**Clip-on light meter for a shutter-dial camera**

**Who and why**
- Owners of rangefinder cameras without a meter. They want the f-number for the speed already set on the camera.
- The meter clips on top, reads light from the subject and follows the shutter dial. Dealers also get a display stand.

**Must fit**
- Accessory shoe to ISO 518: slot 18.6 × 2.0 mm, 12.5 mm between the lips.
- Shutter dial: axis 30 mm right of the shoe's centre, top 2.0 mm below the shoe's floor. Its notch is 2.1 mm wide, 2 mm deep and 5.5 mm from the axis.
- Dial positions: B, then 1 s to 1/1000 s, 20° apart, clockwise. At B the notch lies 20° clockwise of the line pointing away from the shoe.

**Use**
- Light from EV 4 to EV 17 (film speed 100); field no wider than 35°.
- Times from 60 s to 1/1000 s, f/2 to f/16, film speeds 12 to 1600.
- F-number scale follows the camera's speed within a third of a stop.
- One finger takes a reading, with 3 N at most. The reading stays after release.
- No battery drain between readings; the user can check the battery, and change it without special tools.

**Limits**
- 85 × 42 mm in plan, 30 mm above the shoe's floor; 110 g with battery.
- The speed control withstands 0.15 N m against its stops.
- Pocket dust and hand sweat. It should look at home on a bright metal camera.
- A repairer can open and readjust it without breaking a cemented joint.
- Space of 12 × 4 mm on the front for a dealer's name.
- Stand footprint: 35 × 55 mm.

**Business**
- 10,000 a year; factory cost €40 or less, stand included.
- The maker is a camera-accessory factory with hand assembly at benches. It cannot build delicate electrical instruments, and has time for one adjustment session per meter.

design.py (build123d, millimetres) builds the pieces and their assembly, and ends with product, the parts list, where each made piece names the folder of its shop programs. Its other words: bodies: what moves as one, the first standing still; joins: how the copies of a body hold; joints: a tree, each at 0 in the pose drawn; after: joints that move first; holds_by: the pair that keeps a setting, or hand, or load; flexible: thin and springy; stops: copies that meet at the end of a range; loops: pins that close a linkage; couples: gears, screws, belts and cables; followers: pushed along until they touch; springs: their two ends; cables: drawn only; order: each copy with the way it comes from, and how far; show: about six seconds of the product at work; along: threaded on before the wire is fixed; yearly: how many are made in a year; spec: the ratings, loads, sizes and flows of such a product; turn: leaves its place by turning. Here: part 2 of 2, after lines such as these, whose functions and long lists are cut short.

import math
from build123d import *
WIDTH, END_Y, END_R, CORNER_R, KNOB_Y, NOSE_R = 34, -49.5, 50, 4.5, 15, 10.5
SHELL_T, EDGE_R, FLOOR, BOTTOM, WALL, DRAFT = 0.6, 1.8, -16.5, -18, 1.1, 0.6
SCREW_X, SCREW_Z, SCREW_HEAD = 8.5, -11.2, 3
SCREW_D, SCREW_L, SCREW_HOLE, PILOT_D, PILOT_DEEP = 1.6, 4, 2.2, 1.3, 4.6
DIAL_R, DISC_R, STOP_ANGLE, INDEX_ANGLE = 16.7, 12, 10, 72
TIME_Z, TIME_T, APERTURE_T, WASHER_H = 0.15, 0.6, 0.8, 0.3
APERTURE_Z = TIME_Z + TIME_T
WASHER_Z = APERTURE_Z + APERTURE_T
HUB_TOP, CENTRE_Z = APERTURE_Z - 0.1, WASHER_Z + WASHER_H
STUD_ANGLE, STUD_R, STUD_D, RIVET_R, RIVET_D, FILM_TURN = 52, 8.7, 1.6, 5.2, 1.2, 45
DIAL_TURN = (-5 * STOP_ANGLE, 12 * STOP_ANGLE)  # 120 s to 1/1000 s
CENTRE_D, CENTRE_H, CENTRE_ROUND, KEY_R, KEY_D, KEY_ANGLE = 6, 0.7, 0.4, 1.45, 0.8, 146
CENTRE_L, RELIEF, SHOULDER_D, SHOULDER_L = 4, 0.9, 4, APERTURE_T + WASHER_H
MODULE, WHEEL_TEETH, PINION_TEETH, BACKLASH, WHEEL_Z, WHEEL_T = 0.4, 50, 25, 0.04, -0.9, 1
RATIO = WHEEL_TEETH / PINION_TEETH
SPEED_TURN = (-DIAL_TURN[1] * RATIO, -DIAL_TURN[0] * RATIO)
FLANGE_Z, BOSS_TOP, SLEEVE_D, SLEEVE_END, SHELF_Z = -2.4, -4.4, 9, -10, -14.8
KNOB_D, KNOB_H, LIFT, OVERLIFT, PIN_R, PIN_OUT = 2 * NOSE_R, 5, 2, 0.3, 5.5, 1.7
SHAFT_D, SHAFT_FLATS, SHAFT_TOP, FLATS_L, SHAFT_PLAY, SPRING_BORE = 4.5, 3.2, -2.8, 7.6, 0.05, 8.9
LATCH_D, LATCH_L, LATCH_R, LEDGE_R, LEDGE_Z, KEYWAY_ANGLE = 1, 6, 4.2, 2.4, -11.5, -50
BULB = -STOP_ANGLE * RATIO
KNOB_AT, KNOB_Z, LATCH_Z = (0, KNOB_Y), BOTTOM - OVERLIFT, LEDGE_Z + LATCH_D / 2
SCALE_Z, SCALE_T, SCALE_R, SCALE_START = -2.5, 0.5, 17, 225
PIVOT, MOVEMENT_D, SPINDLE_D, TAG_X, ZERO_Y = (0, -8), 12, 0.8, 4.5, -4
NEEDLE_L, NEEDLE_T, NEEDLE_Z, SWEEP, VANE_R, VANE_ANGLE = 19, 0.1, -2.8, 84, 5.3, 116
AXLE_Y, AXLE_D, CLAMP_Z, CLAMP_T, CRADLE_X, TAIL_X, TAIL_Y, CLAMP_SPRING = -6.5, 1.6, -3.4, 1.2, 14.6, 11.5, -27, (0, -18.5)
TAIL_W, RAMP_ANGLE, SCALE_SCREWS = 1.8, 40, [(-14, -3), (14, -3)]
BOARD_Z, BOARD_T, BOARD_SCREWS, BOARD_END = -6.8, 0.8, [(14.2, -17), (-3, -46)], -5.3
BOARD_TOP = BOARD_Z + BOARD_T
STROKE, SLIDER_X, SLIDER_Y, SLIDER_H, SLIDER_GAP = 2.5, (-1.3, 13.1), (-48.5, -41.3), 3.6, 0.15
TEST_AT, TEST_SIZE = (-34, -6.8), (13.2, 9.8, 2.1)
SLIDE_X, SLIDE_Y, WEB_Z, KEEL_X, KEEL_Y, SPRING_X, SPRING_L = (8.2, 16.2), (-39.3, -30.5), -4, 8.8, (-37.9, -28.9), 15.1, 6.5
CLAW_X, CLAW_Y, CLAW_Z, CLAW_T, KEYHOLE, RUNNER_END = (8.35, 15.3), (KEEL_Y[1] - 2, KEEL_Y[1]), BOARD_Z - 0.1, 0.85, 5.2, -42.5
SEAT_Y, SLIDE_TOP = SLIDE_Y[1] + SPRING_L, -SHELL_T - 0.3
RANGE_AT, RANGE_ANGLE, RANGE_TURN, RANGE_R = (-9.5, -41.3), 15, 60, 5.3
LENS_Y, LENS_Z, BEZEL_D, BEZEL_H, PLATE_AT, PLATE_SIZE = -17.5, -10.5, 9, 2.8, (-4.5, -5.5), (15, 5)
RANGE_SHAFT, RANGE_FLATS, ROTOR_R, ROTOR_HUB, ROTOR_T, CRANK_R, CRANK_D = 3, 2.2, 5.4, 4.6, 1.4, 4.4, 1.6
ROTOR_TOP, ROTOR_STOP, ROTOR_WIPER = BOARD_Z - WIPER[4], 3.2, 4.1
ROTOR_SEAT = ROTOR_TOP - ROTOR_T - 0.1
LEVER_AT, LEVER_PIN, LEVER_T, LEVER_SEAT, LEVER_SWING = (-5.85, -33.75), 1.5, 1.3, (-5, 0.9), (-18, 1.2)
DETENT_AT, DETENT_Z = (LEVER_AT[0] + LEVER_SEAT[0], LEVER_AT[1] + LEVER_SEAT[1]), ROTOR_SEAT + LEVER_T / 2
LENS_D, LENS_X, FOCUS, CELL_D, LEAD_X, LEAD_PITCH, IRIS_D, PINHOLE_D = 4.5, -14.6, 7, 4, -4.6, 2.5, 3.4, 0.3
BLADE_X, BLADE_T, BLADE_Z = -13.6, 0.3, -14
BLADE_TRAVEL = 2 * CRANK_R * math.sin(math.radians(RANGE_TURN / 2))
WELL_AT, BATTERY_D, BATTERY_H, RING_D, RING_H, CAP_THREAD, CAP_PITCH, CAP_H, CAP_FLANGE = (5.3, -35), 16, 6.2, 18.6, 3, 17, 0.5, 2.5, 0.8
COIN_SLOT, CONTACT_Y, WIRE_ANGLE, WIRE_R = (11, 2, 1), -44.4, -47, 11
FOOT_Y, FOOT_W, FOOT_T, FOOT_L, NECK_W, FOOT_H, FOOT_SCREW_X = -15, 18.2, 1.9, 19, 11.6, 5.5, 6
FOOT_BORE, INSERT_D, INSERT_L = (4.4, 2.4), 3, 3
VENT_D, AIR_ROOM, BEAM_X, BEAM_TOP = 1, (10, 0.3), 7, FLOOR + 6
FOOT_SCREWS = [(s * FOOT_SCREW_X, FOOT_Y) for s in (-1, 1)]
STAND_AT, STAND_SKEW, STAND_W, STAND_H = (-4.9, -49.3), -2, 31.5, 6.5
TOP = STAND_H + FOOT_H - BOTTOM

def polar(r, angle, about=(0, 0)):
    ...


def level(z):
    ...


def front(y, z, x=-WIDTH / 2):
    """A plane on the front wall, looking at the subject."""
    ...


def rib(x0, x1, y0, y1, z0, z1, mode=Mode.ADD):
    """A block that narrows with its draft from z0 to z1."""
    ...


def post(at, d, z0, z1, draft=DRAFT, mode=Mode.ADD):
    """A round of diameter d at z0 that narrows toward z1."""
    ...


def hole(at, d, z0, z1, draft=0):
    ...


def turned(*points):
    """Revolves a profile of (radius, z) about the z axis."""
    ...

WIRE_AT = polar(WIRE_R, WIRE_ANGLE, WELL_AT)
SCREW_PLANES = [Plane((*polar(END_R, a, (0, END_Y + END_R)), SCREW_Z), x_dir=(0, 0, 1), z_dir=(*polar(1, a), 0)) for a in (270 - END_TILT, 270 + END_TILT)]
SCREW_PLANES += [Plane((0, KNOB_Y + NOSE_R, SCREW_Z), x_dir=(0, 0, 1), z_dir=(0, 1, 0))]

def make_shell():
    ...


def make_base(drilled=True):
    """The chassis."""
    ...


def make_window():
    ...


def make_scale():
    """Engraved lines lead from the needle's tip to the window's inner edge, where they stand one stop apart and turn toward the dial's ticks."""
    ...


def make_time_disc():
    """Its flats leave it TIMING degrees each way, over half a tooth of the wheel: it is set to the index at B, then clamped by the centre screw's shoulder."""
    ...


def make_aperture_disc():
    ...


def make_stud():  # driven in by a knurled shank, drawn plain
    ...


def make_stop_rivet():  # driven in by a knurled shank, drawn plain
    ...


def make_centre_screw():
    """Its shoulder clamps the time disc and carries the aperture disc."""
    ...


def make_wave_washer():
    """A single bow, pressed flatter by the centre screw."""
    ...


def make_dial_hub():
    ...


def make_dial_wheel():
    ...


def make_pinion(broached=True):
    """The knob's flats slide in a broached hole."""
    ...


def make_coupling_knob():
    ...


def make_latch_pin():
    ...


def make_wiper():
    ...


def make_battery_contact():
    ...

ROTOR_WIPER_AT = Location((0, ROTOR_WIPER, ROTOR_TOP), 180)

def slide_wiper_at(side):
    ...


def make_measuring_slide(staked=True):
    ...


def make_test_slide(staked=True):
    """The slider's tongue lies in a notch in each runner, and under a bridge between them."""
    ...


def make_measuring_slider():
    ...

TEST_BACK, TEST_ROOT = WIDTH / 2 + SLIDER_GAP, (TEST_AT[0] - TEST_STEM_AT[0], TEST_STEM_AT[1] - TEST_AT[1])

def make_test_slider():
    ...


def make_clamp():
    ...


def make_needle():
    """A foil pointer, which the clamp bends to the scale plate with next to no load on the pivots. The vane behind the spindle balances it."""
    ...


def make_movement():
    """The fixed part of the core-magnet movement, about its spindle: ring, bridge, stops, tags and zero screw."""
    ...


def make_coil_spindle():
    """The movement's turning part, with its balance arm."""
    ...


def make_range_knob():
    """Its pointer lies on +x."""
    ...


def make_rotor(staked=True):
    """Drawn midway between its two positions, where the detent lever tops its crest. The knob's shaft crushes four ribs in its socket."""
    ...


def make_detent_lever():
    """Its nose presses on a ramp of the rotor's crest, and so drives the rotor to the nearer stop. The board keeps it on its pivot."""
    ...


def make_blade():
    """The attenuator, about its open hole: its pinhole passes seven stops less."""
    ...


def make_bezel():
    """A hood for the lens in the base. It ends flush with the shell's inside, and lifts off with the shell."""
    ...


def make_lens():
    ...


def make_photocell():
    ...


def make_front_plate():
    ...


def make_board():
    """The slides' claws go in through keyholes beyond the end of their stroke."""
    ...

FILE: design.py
LEAD_HOLES = [*(((s * TAG_X, PIVOT[1]), 0.8) for s in (-1, 1)), *(((LEAD_X, LENS_Y + s * LEAD_PITCH / 2), 0.65) for s in (-1, 1)), (WIRE_AT, 0.8)]


def make_battery():
    with BuildPart() as cell:
        turned((0, 0), (6.7, 0), (6.7, 1.6), (BATTERY_D / 2, 2.2), (BATTERY_D / 2, 4.8), (6.2, 5.4), (6, BATTERY_H), (0, BATTERY_H))
    return cell.part

def make_battery_ring():
    r = RING_D / 2
    with BuildPart() as ring:
        turned((CAP_THREAD / 2, 0), (r, 0), (r, RING_H - 0.3), (r - 0.2, RING_H), (CAP_THREAD / 2, RING_H))  # its knurl is drawn plain
    return ring.part


def make_battery_cap():
    """The zinc-air cell breathes through the vent in the coin slot."""
    r, flange = CAP_THREAD / 2, RING_D / 2 - 0.1
    with BuildPart() as cap:
        turned((0, -CAP_FLANGE), (flange - 0.3, -CAP_FLANGE), (flange, 0.3 - CAP_FLANGE), (flange, 0), (r - 0.4, 0), (r - 0.4, RELIEF), (r, RELIEF), (r, CAP_H - 0.4), (r - 0.4, CAP_H), (0, CAP_H))
        with BuildSketch(level(-CAP_FLANGE)):
            SlotOverall(*COIN_SLOT[:2])
        extrude(amount=COIN_SLOT[2], mode=Mode.SUBTRACT)
        hole((0, 0), AIR_ROOM[0], CAP_H, CAP_H - AIR_ROOM[1])
        hole((0, 0), VENT_D, CAP_H, -CAP_FLANGE)
    return cap.part


def make_foot():
    """ISO 518: the plate runs in the shoe's 18.6 x 2.0 slot, the neck between its lips."""
    with BuildPart() as foot:
        with BuildSketch():
            RectangleRounded(FOOT_L, FOOT_W, 1.5)
        extrude(amount=FOOT_T, taper=1)
        with BuildSketch(level(FOOT_T)):
            RectangleRounded(FOOT_L - 1, NECK_W, 1.5)
        extrude(amount=FOOT_H - FOOT_T, taper=1.5)
        with BuildSketch(level(FOOT_H)):
            RectangleRounded(2 * FOOT_SCREW_X - FOOT_BORE[0] - 1.6, NECK_W - 3.2, 1)
        extrude(amount=FOOT_T - FOOT_H, taper=3, mode=Mode.SUBTRACT)
        fillet([e for e in foot.edges().filter_by_position(Axis.Z, FOOT_T, FOOT_T) if abs(e.center().Y) < NECK_W / 2 + 0.1 and abs(e.center().X) < FOOT_L / 2 - 0.3], 0.35)
        for s in (-1, 1):
            hole((s * FOOT_SCREW_X, 0), FOOT_BORE[0], 0, FOOT_BORE[1], 3)
            hole((s * FOOT_SCREW_X, 0), 2.6, FOOT_BORE[1], FOOT_H, 3)
    return foot.part


def make_insert():
    with BuildPart() as insert:
        post((0, 0), INSERT_D, 0, -INSERT_L, 0)
        hole((0, 0), 2, 0, -INSERT_L)
    return insert.part


def make_stand():
    wall, steps = 1.1, ((STAND_W, 0, 22, 2.5), (STAND_W - 0.3, 21, 25.5, 5), (22, 24, 46, STAND_H))
    with BuildPart() as stand:
        for inset, mode in ((0, Mode.ADD), (wall, Mode.SUBTRACT)):
            for w, y0, y1, h in steps:
                with BuildPart(mode=mode) as step:
                    with BuildSketch():
                        with Locations((0, (y0 + y1) / 2)):
                            RectangleRounded(w - 2 * inset, y1 - y0 - 2 * inset, 0.7)
                    extrude(amount=h - inset, taper=1)
                    fillet(step.edges().group_by(Axis.Z)[-1], 0.4)
        for s in (-1, 1):
            rib(s * 11.8, s * 12.8, 0.5, 21.5, 2, 0)
    return stand.part


def make_spring(outer, wire, length):
    with BuildPart() as spring:
        post((0, 0), outer, 0, length, 0)
        hole((0, 0), outer - 2 * wire, 0, length)
    return spring.part


# Coil springs: outer diameter, wire, fitted length, free length, active coils
RETURN_SPRING = (2.2, 0.22, SPRING_L, 9.8, 10)
LOCK_SPRING = (2.2, 0.18, SPRING_L, 9, 10)
DETENT_SPRING = (2.4, 0.3, SPRING_L, 8.7, 9)
KNOB_SPRING = (5.8, 0.4, SHELF_Z - KNOB_Z, 8.5, 3.5)


def make_return_spring():
    return make_spring(*RETURN_SPRING[:3])


def make_clamp_spring():
    return make_spring(*LOCK_SPRING[:3])


def make_detent_spring():
    return make_spring(*DETENT_SPRING[:3])


def make_knob_spring():
    return make_spring(*KNOB_SPRING[:3])


def make_screw(d, length, head, high, slot):
    with BuildPart() as screw:
        post((0, 0), head, 0, high, 0)
        fillet(screw.edges().group_by(Axis.Z)[-1], high / 3)
        post((0, 0), d, 0, -length, 0)
        with Locations((0, 0, high)):
            Box(head, slot, high, mode=Mode.SUBTRACT)
    return screw.part


def make_shell_screw():
    r, head = SCREW_D / 2, SCREW_HEAD / 2
    with BuildPart() as screw:
        turned((0, -SCREW_L), (r - 0.3, -SCREW_L), (r, 0.4 - SCREW_L), (r, r - head), (head, 0), (head - 0.3, 0.15), (0, 0.2))
        Box(SCREW_HEAD, 0.45, 0.7, mode=Mode.SUBTRACT)
    return screw.part


def make_coupling_pin():
    with BuildPart() as pin:
        turned((0, 0), (0.8, 0), (1, 0.2), (1, 5.8), (0.8, 6), (0, 6))
    return pin.part


def at(place=(0, 0), z=0, turn=0):
    return Location((*place, TOP + z), turn)

CRANK_AT = polar(CRANK_R, 180 - RANGE_TURN / 2, RANGE_AT)

if __name__ == "__main__":
    wiper, spring, shell_screw = make_wiper(), make_return_spring(), make_shell_screw()
    small_screw, foot_screw = make_screw(1.6, 4, 2.6, 1.1, 0.4), make_screw(2, 6, 4, 1.3, 0.5)
    rotor_at = at(RANGE_AT, 0, -RANGE_TURN / 2)
    assembly = Compound(children=[
        at() * make_base(),  # Base-1
        at() * make_shell(),  # Shell-1
        *[at() * p.location * Rot(Z=-45) * shell_screw for p in SCREW_PLANES],  # Shell screw
        at() * make_window(),  # Window-1
        at(z=SCALE_Z) * make_scale(),  # Scale plate-1
        *[at(p, SCALE_Z + SCALE_T) * small_screw for p in SCALE_SCREWS],  # Chassis screw
        *[at(p, BOARD_TOP) * small_screw for p in BOARD_SCREWS],  # Chassis screw
        at(z=BOARD_Z) * make_board(),  # Circuit board-1
        at(PIVOT) * make_movement(),  # Movement-1
        at(PIVOT, 0, -90 - SWEEP / 2) * make_coil_spindle(),  # Movement spindle-1
        at(PIVOT, NEEDLE_Z, -90 - SWEEP / 2) * make_needle(),  # Needle-1
        at() * make_clamp(),  # Needle clamp-1
        at() * make_measuring_slide(),  # Measuring slide-1
        at() * make_measuring_slider(),  # Measuring slider-1
        at() * make_test_slide(),  # Test slide-1
        at() * front(*TEST_AT, -TEST_BACK).location * make_test_slider(),  # Test slider-1
        *[at() * slide_wiper_at(s) * wiper for s in (1, -1)],  # Wiper
        rotor_at * ROTOR_WIPER_AT * wiper,  # Wiper-3
        *[at((s * SPRING_X, SLIDE_Y[1]), CLAMP_Z) * Rot(X=-90) * spring for s in (1, -1)],  # Return spring
        at(CLAMP_SPRING, CLAMP_Z - CLAMP_T - SPRING_L) * make_clamp_spring(),  # Clamp spring-1
        at(RANGE_AT, 0, RANGE_ANGLE) * make_range_knob(),  # Range knob-1
        rotor_at * make_rotor(),  # Range rotor-1
        at(LEVER_AT, ROTOR_SEAT) * make_detent_lever(),  # Detent lever-1
        at(DETENT_AT, DETENT_Z) * Rot(X=-90) * make_detent_spring(),  # Detent spring-1
        at((BLADE_X - BLADE_T / 2, LENS_Y), LENS_Z) * Plane.YZ.location * make_blade(),  # Attenuator blade-1
        at() * front(LENS_Y, LENS_Z).location * make_bezel(),  # Lens bezel-1
        at() * front(LENS_Y, LENS_Z, LENS_X).location * make_lens(),  # Lens-1
        at() * front(LENS_Y, LENS_Z, LENS_X + FOCUS).location * make_photocell(),
        at() * front(*PLATE_AT).location * make_front_plate(),  # Front plate-1
        at() * make_dial_hub(),  # Dial hub-1
        at(z=WHEEL_Z - WHEEL_T) * make_dial_wheel(),  # Dial wheel-1
        at(z=TIME_Z) * make_time_disc(),  # Time disc-1
        at(z=APERTURE_Z) * make_aperture_disc(),  # Aperture disc-1
        at(polar(STUD_R, STUD_ANGLE), WASHER_Z) * make_stud(),  # Finger stud-1
        at(polar(RIVET_R, STUD_ANGLE), WASHER_Z) * make_stop_rivet(),  # Stop rivet-1
        at(z=WASHER_Z) * make_wave_washer(),  # Wave washer-1
        at(z=CENTRE_Z, turn=KEY_ANGLE) * make_centre_screw(),  # Centre screw-1
        at(KNOB_AT) * make_pinion(),  # Pinion-1
        at(KNOB_AT, KNOB_Z) * make_coupling_knob(),  # Coupling knob-1
        at((0, KNOB_Y + PIN_R), KNOB_Z - KNOB_H - PIN_OUT) * make_coupling_pin(),  # Coupling pin-1
        at((LATCH_R, KNOB_Y), LATCH_Z) * Rot(Y=90) * make_latch_pin(),  # Latch pin-1
        at(KNOB_AT, KNOB_Z) * make_knob_spring(),  # Knob spring-1
        at(KNOB_AT, SHAFT_TOP) * make_screw(2, 4, 4, 1.3, 0.5),  # Knob screw-1
        at(WELL_AT, BOTTOM) * make_battery_ring(),  # Battery ring-1
        at(WELL_AT, BOTTOM) * make_battery_cap(),  # Battery cap-1
        at(WELL_AT, BOTTOM + CAP_H) * make_battery(),  # Battery-1
        at((WELL_AT[0], CONTACT_Y), BOARD_Z) * Rot(Y=180) * make_battery_contact(),  # Battery contact-1
        at((0, FOOT_Y), BOTTOM - FOOT_H) * make_foot(),  # Foot-1
        *[at(p, BOTTOM) * Rot(X=180) * make_insert() for p in FOOT_SCREWS],  # Foot insert
        *[at(p, BOTTOM - FOOT_H + FOOT_BORE[1]) * Rot(X=180) * foot_screw for p in FOOT_SCREWS],  # Foot screw
        Location((*STAND_AT, 0), STAND_SKEW) * make_stand(),  # Stand-1
    ])


def made(name, material, finish, **more):
    return {name: {"folder": name.lower().replace(" ", "_"), "material": material, "finish": finish, **more}}


def thread(male, d, pitch, z0, z1):
    return [{"male": male, "d": d, "pitch": pitch, "from": [0, 0, z0], "to": [0, 0, z1]}]


def point(place, z=0):
    return [*place, TOP + z]


def put(*copies, way=(0, 0, 1), travel=25):
    return {"put": list(copies), "from": list(way), "travel": travel}


X, Y, Z, BELOW, FRONT = [1, 0, 0], [0, 1, 0], [0, 0, 1], (0, 0, -1), (-1, 0, 0)
MOVEMENT = "core-magnet moving-coil meter movement 12 mm, 50 uA, 3.8 kOhm, with hairsprings, stops and zero screw"

product = {
    "name": "Clip-on exposure meter",
    "yearly": 10000,
    "pieces": {
        **made("Base", "ABS", "black plastic"),
        **made("Shell", "brass C260", "satin chrome"),
        **made("Window", "acrylic", "clear"),
        **made("Scale plate", "aluminium 5052-H32", "#ece8dc paint"),
        **made("Circuit board", "FR4", "black plastic"),
        **made("Needle", "aluminium 5052-H32", "black anodised aluminium"),
        **made("Needle clamp", "PBT-GF30", "#d8d4c8 plastic"),
        **made("Measuring slide", "acetal (POM)", "black plastic", set=True),
        **made("Measuring slider", "ABS", "black plastic"),
        **made("Test slide", "acetal (POM)", "black plastic", set=True),
        **made("Test slider", "ABS", "black plastic"),
        **made("Wiper", "phosphor bronze", "gold", flexible=True),
        **made("Return spring", "stainless steel 304", "stainless steel"),
        **made("Clamp spring", "stainless steel 304", "stainless steel"),
        **made("Range knob", "zinc", "satin chrome"),
        **made("Range rotor", "acetal (POM)", "black plastic", set=True),
        **made("Detent lever", "PA6", "black plastic"),
        **made("Detent spring", "stainless steel 304", "stainless steel"),
        **made("Attenuator blade", "steel DC01", "blackened steel"),
        **made("Lens bezel", "ABS", "black plastic"),
        **made("Front plate", "ABS", "black plastic"),
        **made("Dial hub", "brass C360", "brass", threads=thread(False, 2, 0.4, HUB_TOP, -2)),
        **made("Dial wheel", "brass C260", "brass"),
        **made("Time disc", "aluminium 5052-H32", "aluminium"),
        **made("Aperture disc", "aluminium 5052-H32", "aluminium"),
        **made("Finger stud", "brass C260", "chrome"),
        **made("Stop rivet", "brass C260", "chrome"),
        **made("Centre screw", "brass C360", "chrome", threads=thread(True, 2, 0.4, -SHOULDER_L - RELIEF, -CENTRE_L)),
        **made("Pinion", "zinc", "zinc"),
        **made("Coupling knob", "brass C360", "satin chrome"),
        **made("Knob spring", "stainless steel 304", "stainless steel"),
        **made("Battery ring", "brass C360", "nickel", threads=thread(False, CAP_THREAD, CAP_PITCH, 0, RING_H)),
        **made("Battery cap", "brass C360", "nickel", threads=thread(True, CAP_THREAD, CAP_PITCH, RELIEF, CAP_H)),
        **made("Battery contact", "phosphor bronze", "nickel", flexible=True),
        **made("Foot", "zinc", "satin chrome"),
        **made("Stand", "PS", "clear"),
        "Movement": {"bought": MOVEMENT, "material": "mild steel", "finish": "zinc steel", "grams": 6},
        "Movement spindle": {"bought": MOVEMENT, "material": "aluminium", "finish": "aluminium", "grams": 0.03},
        "Photocell": {"bought": "CdS photoresistor 4 mm, 10 kOhm at 10 lux, gamma 0.6", "material": "ceramic", "finish": "#c8703c plastic", "grams": 0.2},
        "Lens": {"bought": "singlet lens 4.5 mm, plano-convex, f 8 mm, glass", "material": "glass", "finish": "clear glass", "grams": 0.05},
        "Battery": {"bought": "button cell size 625, 1.35 V, zinc-air, 16 x 6.2", "material": "steel", "finish": "nickel", "grams": 3.5},
        "Wave washer": {"bought": "curved spring washer 4.2 x 5.8 x 0.15, free height 0.5, 8 N at 0.3", "material": "spring steel", "finish": "bright steel", "grams": 0.01, "flexible": True},
        "Shell screw": {"bought": "thread-forming countersunk screw 1.6 x 4, head 3, slotted", "material": "steel", "finish": "chrome", "grams": 0.07, "threads": thread(True, SCREW_D, -0.5, -0.7, -SCREW_L)},
        "Chassis screw": {"bought": "thread-forming pan screw 1.6 x 4, head 2.6, slotted", "material": "steel", "finish": "blackened steel", "grams": 0.09, "threads": thread(True, 1.6, -0.5, 0, -4)},
        "Foot screw": {"bought": "slotted pan screw ISO 1580 M2 x 6, with locking patch", "material": "steel", "finish": "blackened steel", "grams": 0.25, "threads": thread(True, 2, 0.4, 0, -6)},
        "Knob screw": {"bought": "slotted pan screw ISO 1580 M2 x 4, with locking patch", "material": "steel", "finish": "zinc steel", "grams": 0.2, "threads": thread(True, 2, 0.4, 0, -4)},
        "Coupling pin": {"bought": "ISO2338 2x6"},
        "Latch pin": {"bought": "slotted spring pin ISO 8752 1 x 6, heavy duty", "material": "spring steel", "finish": "oiled spring steel", "grams": 0.02},
        "Foot insert": {"bought": "INSERT M2x3"},
    },
    "bodies": {
        "frame": ["Base-1"],
        "measuring slide": ["Measuring slide-1", "Measuring slider-1", "Wiper-1"],
        "test slide": ["Test slide-1", "Test slider-1", "Wiper-2"],
        "clamp": ["Needle clamp-1"],
        "needle": ["Needle-1", "Movement spindle-1"],
        "rotor": ["Range rotor-1", "Range knob-1", "Wiper-3"],
        "lever": ["Detent lever-1"],
        "blade": ["Attenuator blade-1"],
        "pinion": ["Pinion-1"],
        "knob": ["Coupling knob-1", "Coupling pin-1", "Latch pin-1", "Knob screw-1"],
        "dial": ["Dial hub-1", "Dial wheel-1", "Time disc-1", "Wave washer-1", "Centre screw-1"],
        "aperture disc": ["Aperture disc-1", "Finger stud-1", "Stop rivet-1"],
    },
    "joins": [
        *([a + "-1", b + "-1", how] for a, b, how in (
            ("Window", "Shell", "glue"), ("Lens bezel", "Shell", "glue"), ("Lens", "Base", "glue"), ("Front plate", "Shell", "glue"),
            ("Movement", "Base", "glue"), ("Needle", "Movement spindle", "glue"), ("Battery ring", "Base", "press"),
            ("Movement", "Circuit board", "solder"), ("Photocell", "Circuit board", "solder"), ("Battery contact", "Circuit board", "solder"),
            ("Measuring slider", "Measuring slide", "snap"), ("Test slider", "Test slide", "snap"), ("Range knob", "Range rotor", "press"),
            ("Dial hub", "Dial wheel", "press"), ("Finger stud", "Aperture disc", "press"), ("Stop rivet", "Aperture disc", "press"),
            ("Coupling pin", "Coupling knob", "press"), ("Latch pin", "Coupling knob", "press"), ("Foot", "Stand", "rests"))),
        ["Foot insert-1", "Base-1", "press"], ["Foot insert-2", "Base-1", "press"],
        ["Measuring slide-1", "Wiper-1", "stake"], ["Test slide-1", "Wiper-2", "stake"], ["Range rotor-1", "Wiper-3", "stake"],
    ],
    "joints": [
        {"name": "measure", "type": "slide", "on": "frame", "moves": "measuring slide", "at": point((KEEL_X, sum(KEEL_Y) / 2), BOARD_TOP), "axis": Y, "range": [0, STROKE]},
        {"name": "test", "type": "slide", "on": "frame", "moves": "test slide", "at": point((-KEEL_X, sum(KEEL_Y) / 2), BOARD_TOP), "axis": Y, "range": [0, STROKE]},
        # At 0 the clamp only touches the needle; its spring bends the foil 0.2 further (0.01 N) and pinches it on the scale plate (0.2 N)
        {"name": "clamp", "type": "hinge", "on": "frame", "moves": "clamp", "at": point((0, AXLE_Y), CLAMP_Z), "axis": X, "range": [0, 3.2]},
        # The test slider frees the needle as well
        {"name": "needle", "type": "hinge", "on": "frame", "moves": "needle", "at": point(PIVOT, NEEDLE_Z), "axis": Z, "range": [0, SWEEP], "after": {"measure": STROKE}, "holds_by": ["Needle clamp-1", "Needle-1"]},
        {"name": "range", "type": "hinge", "on": "frame", "moves": "rotor", "at": point(RANGE_AT, ROTOR_TOP), "axis": Z, "range": [0, RANGE_TURN], "holds_by": ["Detent lever-1", "Range rotor-1"]},
        {"name": "detent", "type": "hinge", "on": "frame", "moves": "lever", "at": point(LEVER_AT, DETENT_Z), "axis": Z, "range": list(LEVER_SWING)},
        {"name": "blade", "type": "slide", "on": "frame", "moves": "blade", "at": point((BLADE_X, LENS_Y), LENS_Z), "axis": Y, "range": [-BLADE_TRAVEL, 0]},
        # Beyond B the knob spring presses the latch pin on its ledge; from B on, the detents of the camera's shutter dial hold each speed
        {"name": "speed", "type": "hinge", "on": "frame", "moves": "pinion", "at": point(KNOB_AT, BOSS_TOP), "axis": Z, "range": list(SPEED_TURN), "holds_by": ["Latch pin-1", "Base-1"]},
        {"name": "lift", "type": "slide", "on": "pinion", "moves": "knob", "at": point(KNOB_AT, SHAFT_TOP), "axis": Z, "range": [-LIFT, OVERLIFT], "after": {"speed": BULB}},
        {"name": "dial", "type": "hinge", "on": "frame", "moves": "dial", "at": point((0, 0)), "axis": Z, "range": list(DIAL_TURN)},
        {"name": "film", "type": "hinge", "on": "dial", "moves": "aperture disc", "at": point((0, 0), APERTURE_Z), "axis": Z, "range": [-FILM_TURN, FILM_TURN], "holds_by": ["Wave washer-1", "Aperture disc-1"]},
    ],
    "stops": [{"joint": joint, "at": end, "between": [a + "-1", b + "-1"]} for joint, ends, a, b in (
        ("measure", (0,), "Measuring slide", "Circuit board"), ("measure", (STROKE,), "Measuring slider", "Shell"),
        ("test", (0,), "Test slide", "Circuit board"), ("test", (STROKE,), "Test slider", "Shell"),
        ("needle", (0, SWEEP), "Movement spindle", "Movement"), ("range", (0, RANGE_TURN), "Range rotor", "Base"),
        ("speed", SPEED_TURN, "Pinion", "Base"), ("lift", (-LIFT,), "Knob screw", "Pinion"), ("lift", (OVERLIFT,), "Coupling knob", "Base"),
        ("film", (-FILM_TURN, FILM_TURN), "Stop rivet", "Time disc")) for end in ends],
    "loops": [{"between": ["blade", "rotor"], "type": "slot", "at": point(CRANK_AT, LENS_Z - 1), "axis": Z, "along": X}],
    "couples": [{"follows": "dial", "drive": "speed", "ratio": -1 / RATIO, "between": ["Dial wheel-1", "Pinion-1"]}],
    "followers": [
        {"joint": "clamp", "between": ["Needle clamp-1", "Measuring slide-1", "Test slide-1", "Needle-1"], "toward": -1},
        {"joint": "detent", "between": ["Detent lever-1", "Range rotor-1"], "toward": 1},
    ],
    "springs": [
        *({"copy": f"Return spring-{n}", "from": [body, point((s * SPRING_X, SLIDE_Y[1]), CLAMP_Z)], "to": ["frame", point((s * SPRING_X, SEAT_Y), CLAMP_Z)]} for n, s, body in ((1, 1, "measuring slide"), (2, -1, "test slide"))),
        {"copy": "Clamp spring-1", "from": ["frame", point(CLAMP_SPRING, CLAMP_Z - CLAMP_T - SPRING_L)], "to": ["clamp", point(CLAMP_SPRING, CLAMP_Z - CLAMP_T)]},
        {"copy": "Detent spring-1", "from": ["lever", point(DETENT_AT, DETENT_Z)], "to": ["frame", point((DETENT_AT[0], DETENT_AT[1] + SPRING_L), DETENT_Z)]},
        {"copy": "Knob spring-1", "from": ["knob", point(KNOB_AT, KNOB_Z)], "to": ["frame", point(KNOB_AT, SHELF_Z)]},
    ],
    # The plus lead, soldered to the battery ring before that is pressed in, and then to the board
    "cables": [{"d": 0.6, "finish": "red plastic", "through": [["frame", point(polar(RING_D / 2 - 0.1, WIRE_ANGLE, WELL_AT), BOTTOM + RING_H), Z], ["frame", point(WIRE_AT, BOARD_Z), Z]]}],

    "order": [
        {"put": ["Base-1"]},
        put("Battery ring-1", "Foot insert-1", "Foot insert-2", way=BELOW),
        put("Lens-1", way=FRONT),
        {"group": "knob", "steps": [{"put": ["Coupling knob-1"]}, put("Coupling pin-1", way=BELOW), put("Knob spring-1"), put("Latch pin-1", way=X)]},
        {**put("@knob", way=BELOW), "turn": {"at": point(KNOB_AT), "axis": Z, "angle": KEYWAY_ANGLE}},
        put("Pinion-1", "Movement-1", "Movement spindle-1"),
        put("Knob screw-1", "Attenuator blade-1", "Clamp spring-1"),
        {"group": "rotor", "steps": [{"put": ["Wiper-3"]}, put("Range rotor-1", way=BELOW)]},
        put("@rotor"),
        {"group": "detent", "steps": [{"put": ["Detent lever-1"]}, put("Detent spring-1", way=Y)]},
        put("@detent"),
        {"group": "measuring slide", "steps": [{"put": ["Wiper-1"]}, put("Measuring slide-1"), put("Return spring-1", way=Y)]},
        {"group": "test slide", "steps": [{"put": ["Wiper-2"]}, put("Test slide-1"), put("Return spring-2", way=Y)]},
        {"group": "board", "steps": [{"put": ["Circuit board-1"]}, put("Photocell-1", "Battery contact-1", way=BELOW),
                                     *({"put": [name], "path": [[0, KEYHOLE, 0], [0, 0, 25]]} for name in ("@measuring slide", "@test slide"))]},
        put("@board"),
        put("Chassis screw-3", "Chassis screw-4", "Needle clamp-1"),
        put("Needle-1"),  # a jig holds it at zero, and the clamp down, until the scale plate is on
        put("Scale plate-1"),
        put("Chassis screw-1", "Chassis screw-2"),
        # The chassis now measures through its own lens, and its trimmers are set. To open a meter again, pull off the sliders and the range knob, and unscrew the dial and the shell.
        {"group": "hub", "steps": [{"put": ["Dial hub-1"]}, put("Dial wheel-1", way=BELOW)]},
        put("@hub"),
        {"group": "shell", "steps": [{"put": ["Shell-1"]}, put("Window-1"), put("Front plate-1", "Lens bezel-1", way=FRONT)]},
        put("@shell"),
        *(put(f"Shell screw-{n + 1}", way=p.z_dir) for n, p in enumerate(SCREW_PLANES)),
        put("Range knob-1", "Measuring slider-1", "Time disc-1"),
        put("Test slider-1", way=FRONT),
        {"group": "aperture disc", "steps": [{"put": ["Aperture disc-1"]}, put("Finger stud-1", "Stop rivet-1")]},
        put("@aperture disc"),
        put("Wave washer-1"),
        put("Centre screw-1"),  # tightened once the time disc is set
        put("Battery-1", "Foot-1", way=BELOW),
        put("Foot screw-1", "Foot screw-2", way=BELOW),
        put("Battery cap-1", way=BELOW),
        put("Stand-1", way=BELOW),
    ],
    "show": [
        {"move": {"film": 20}, "seconds": 0.8},
        {"move": {"range": RANGE_TURN}, "seconds": 0.7},
        {"move": {"measure": STROKE}, "seconds": 0.6},
        {"move": {"needle": 48}, "seconds": 1.2},
        {"move": {"measure": 0}, "seconds": 0.5},
        {"move": {"speed": BULB}, "seconds": 0.4},
        {"move": {"lift": -LIFT}, "seconds": 0.3},
        {"move": {"speed": -9 * STOP_ANGLE * RATIO}, "seconds": 1.6},
    ],
    "spec": {"volts": 1.35, "grams": 90, "work": [{"drive": "speed", "by": "finger", "out": "dial", "travel": 17 * STOP_ANGLE}, {"drive": "measure", "by": "finger", "out": "clamp", "travel": 3}]},
}
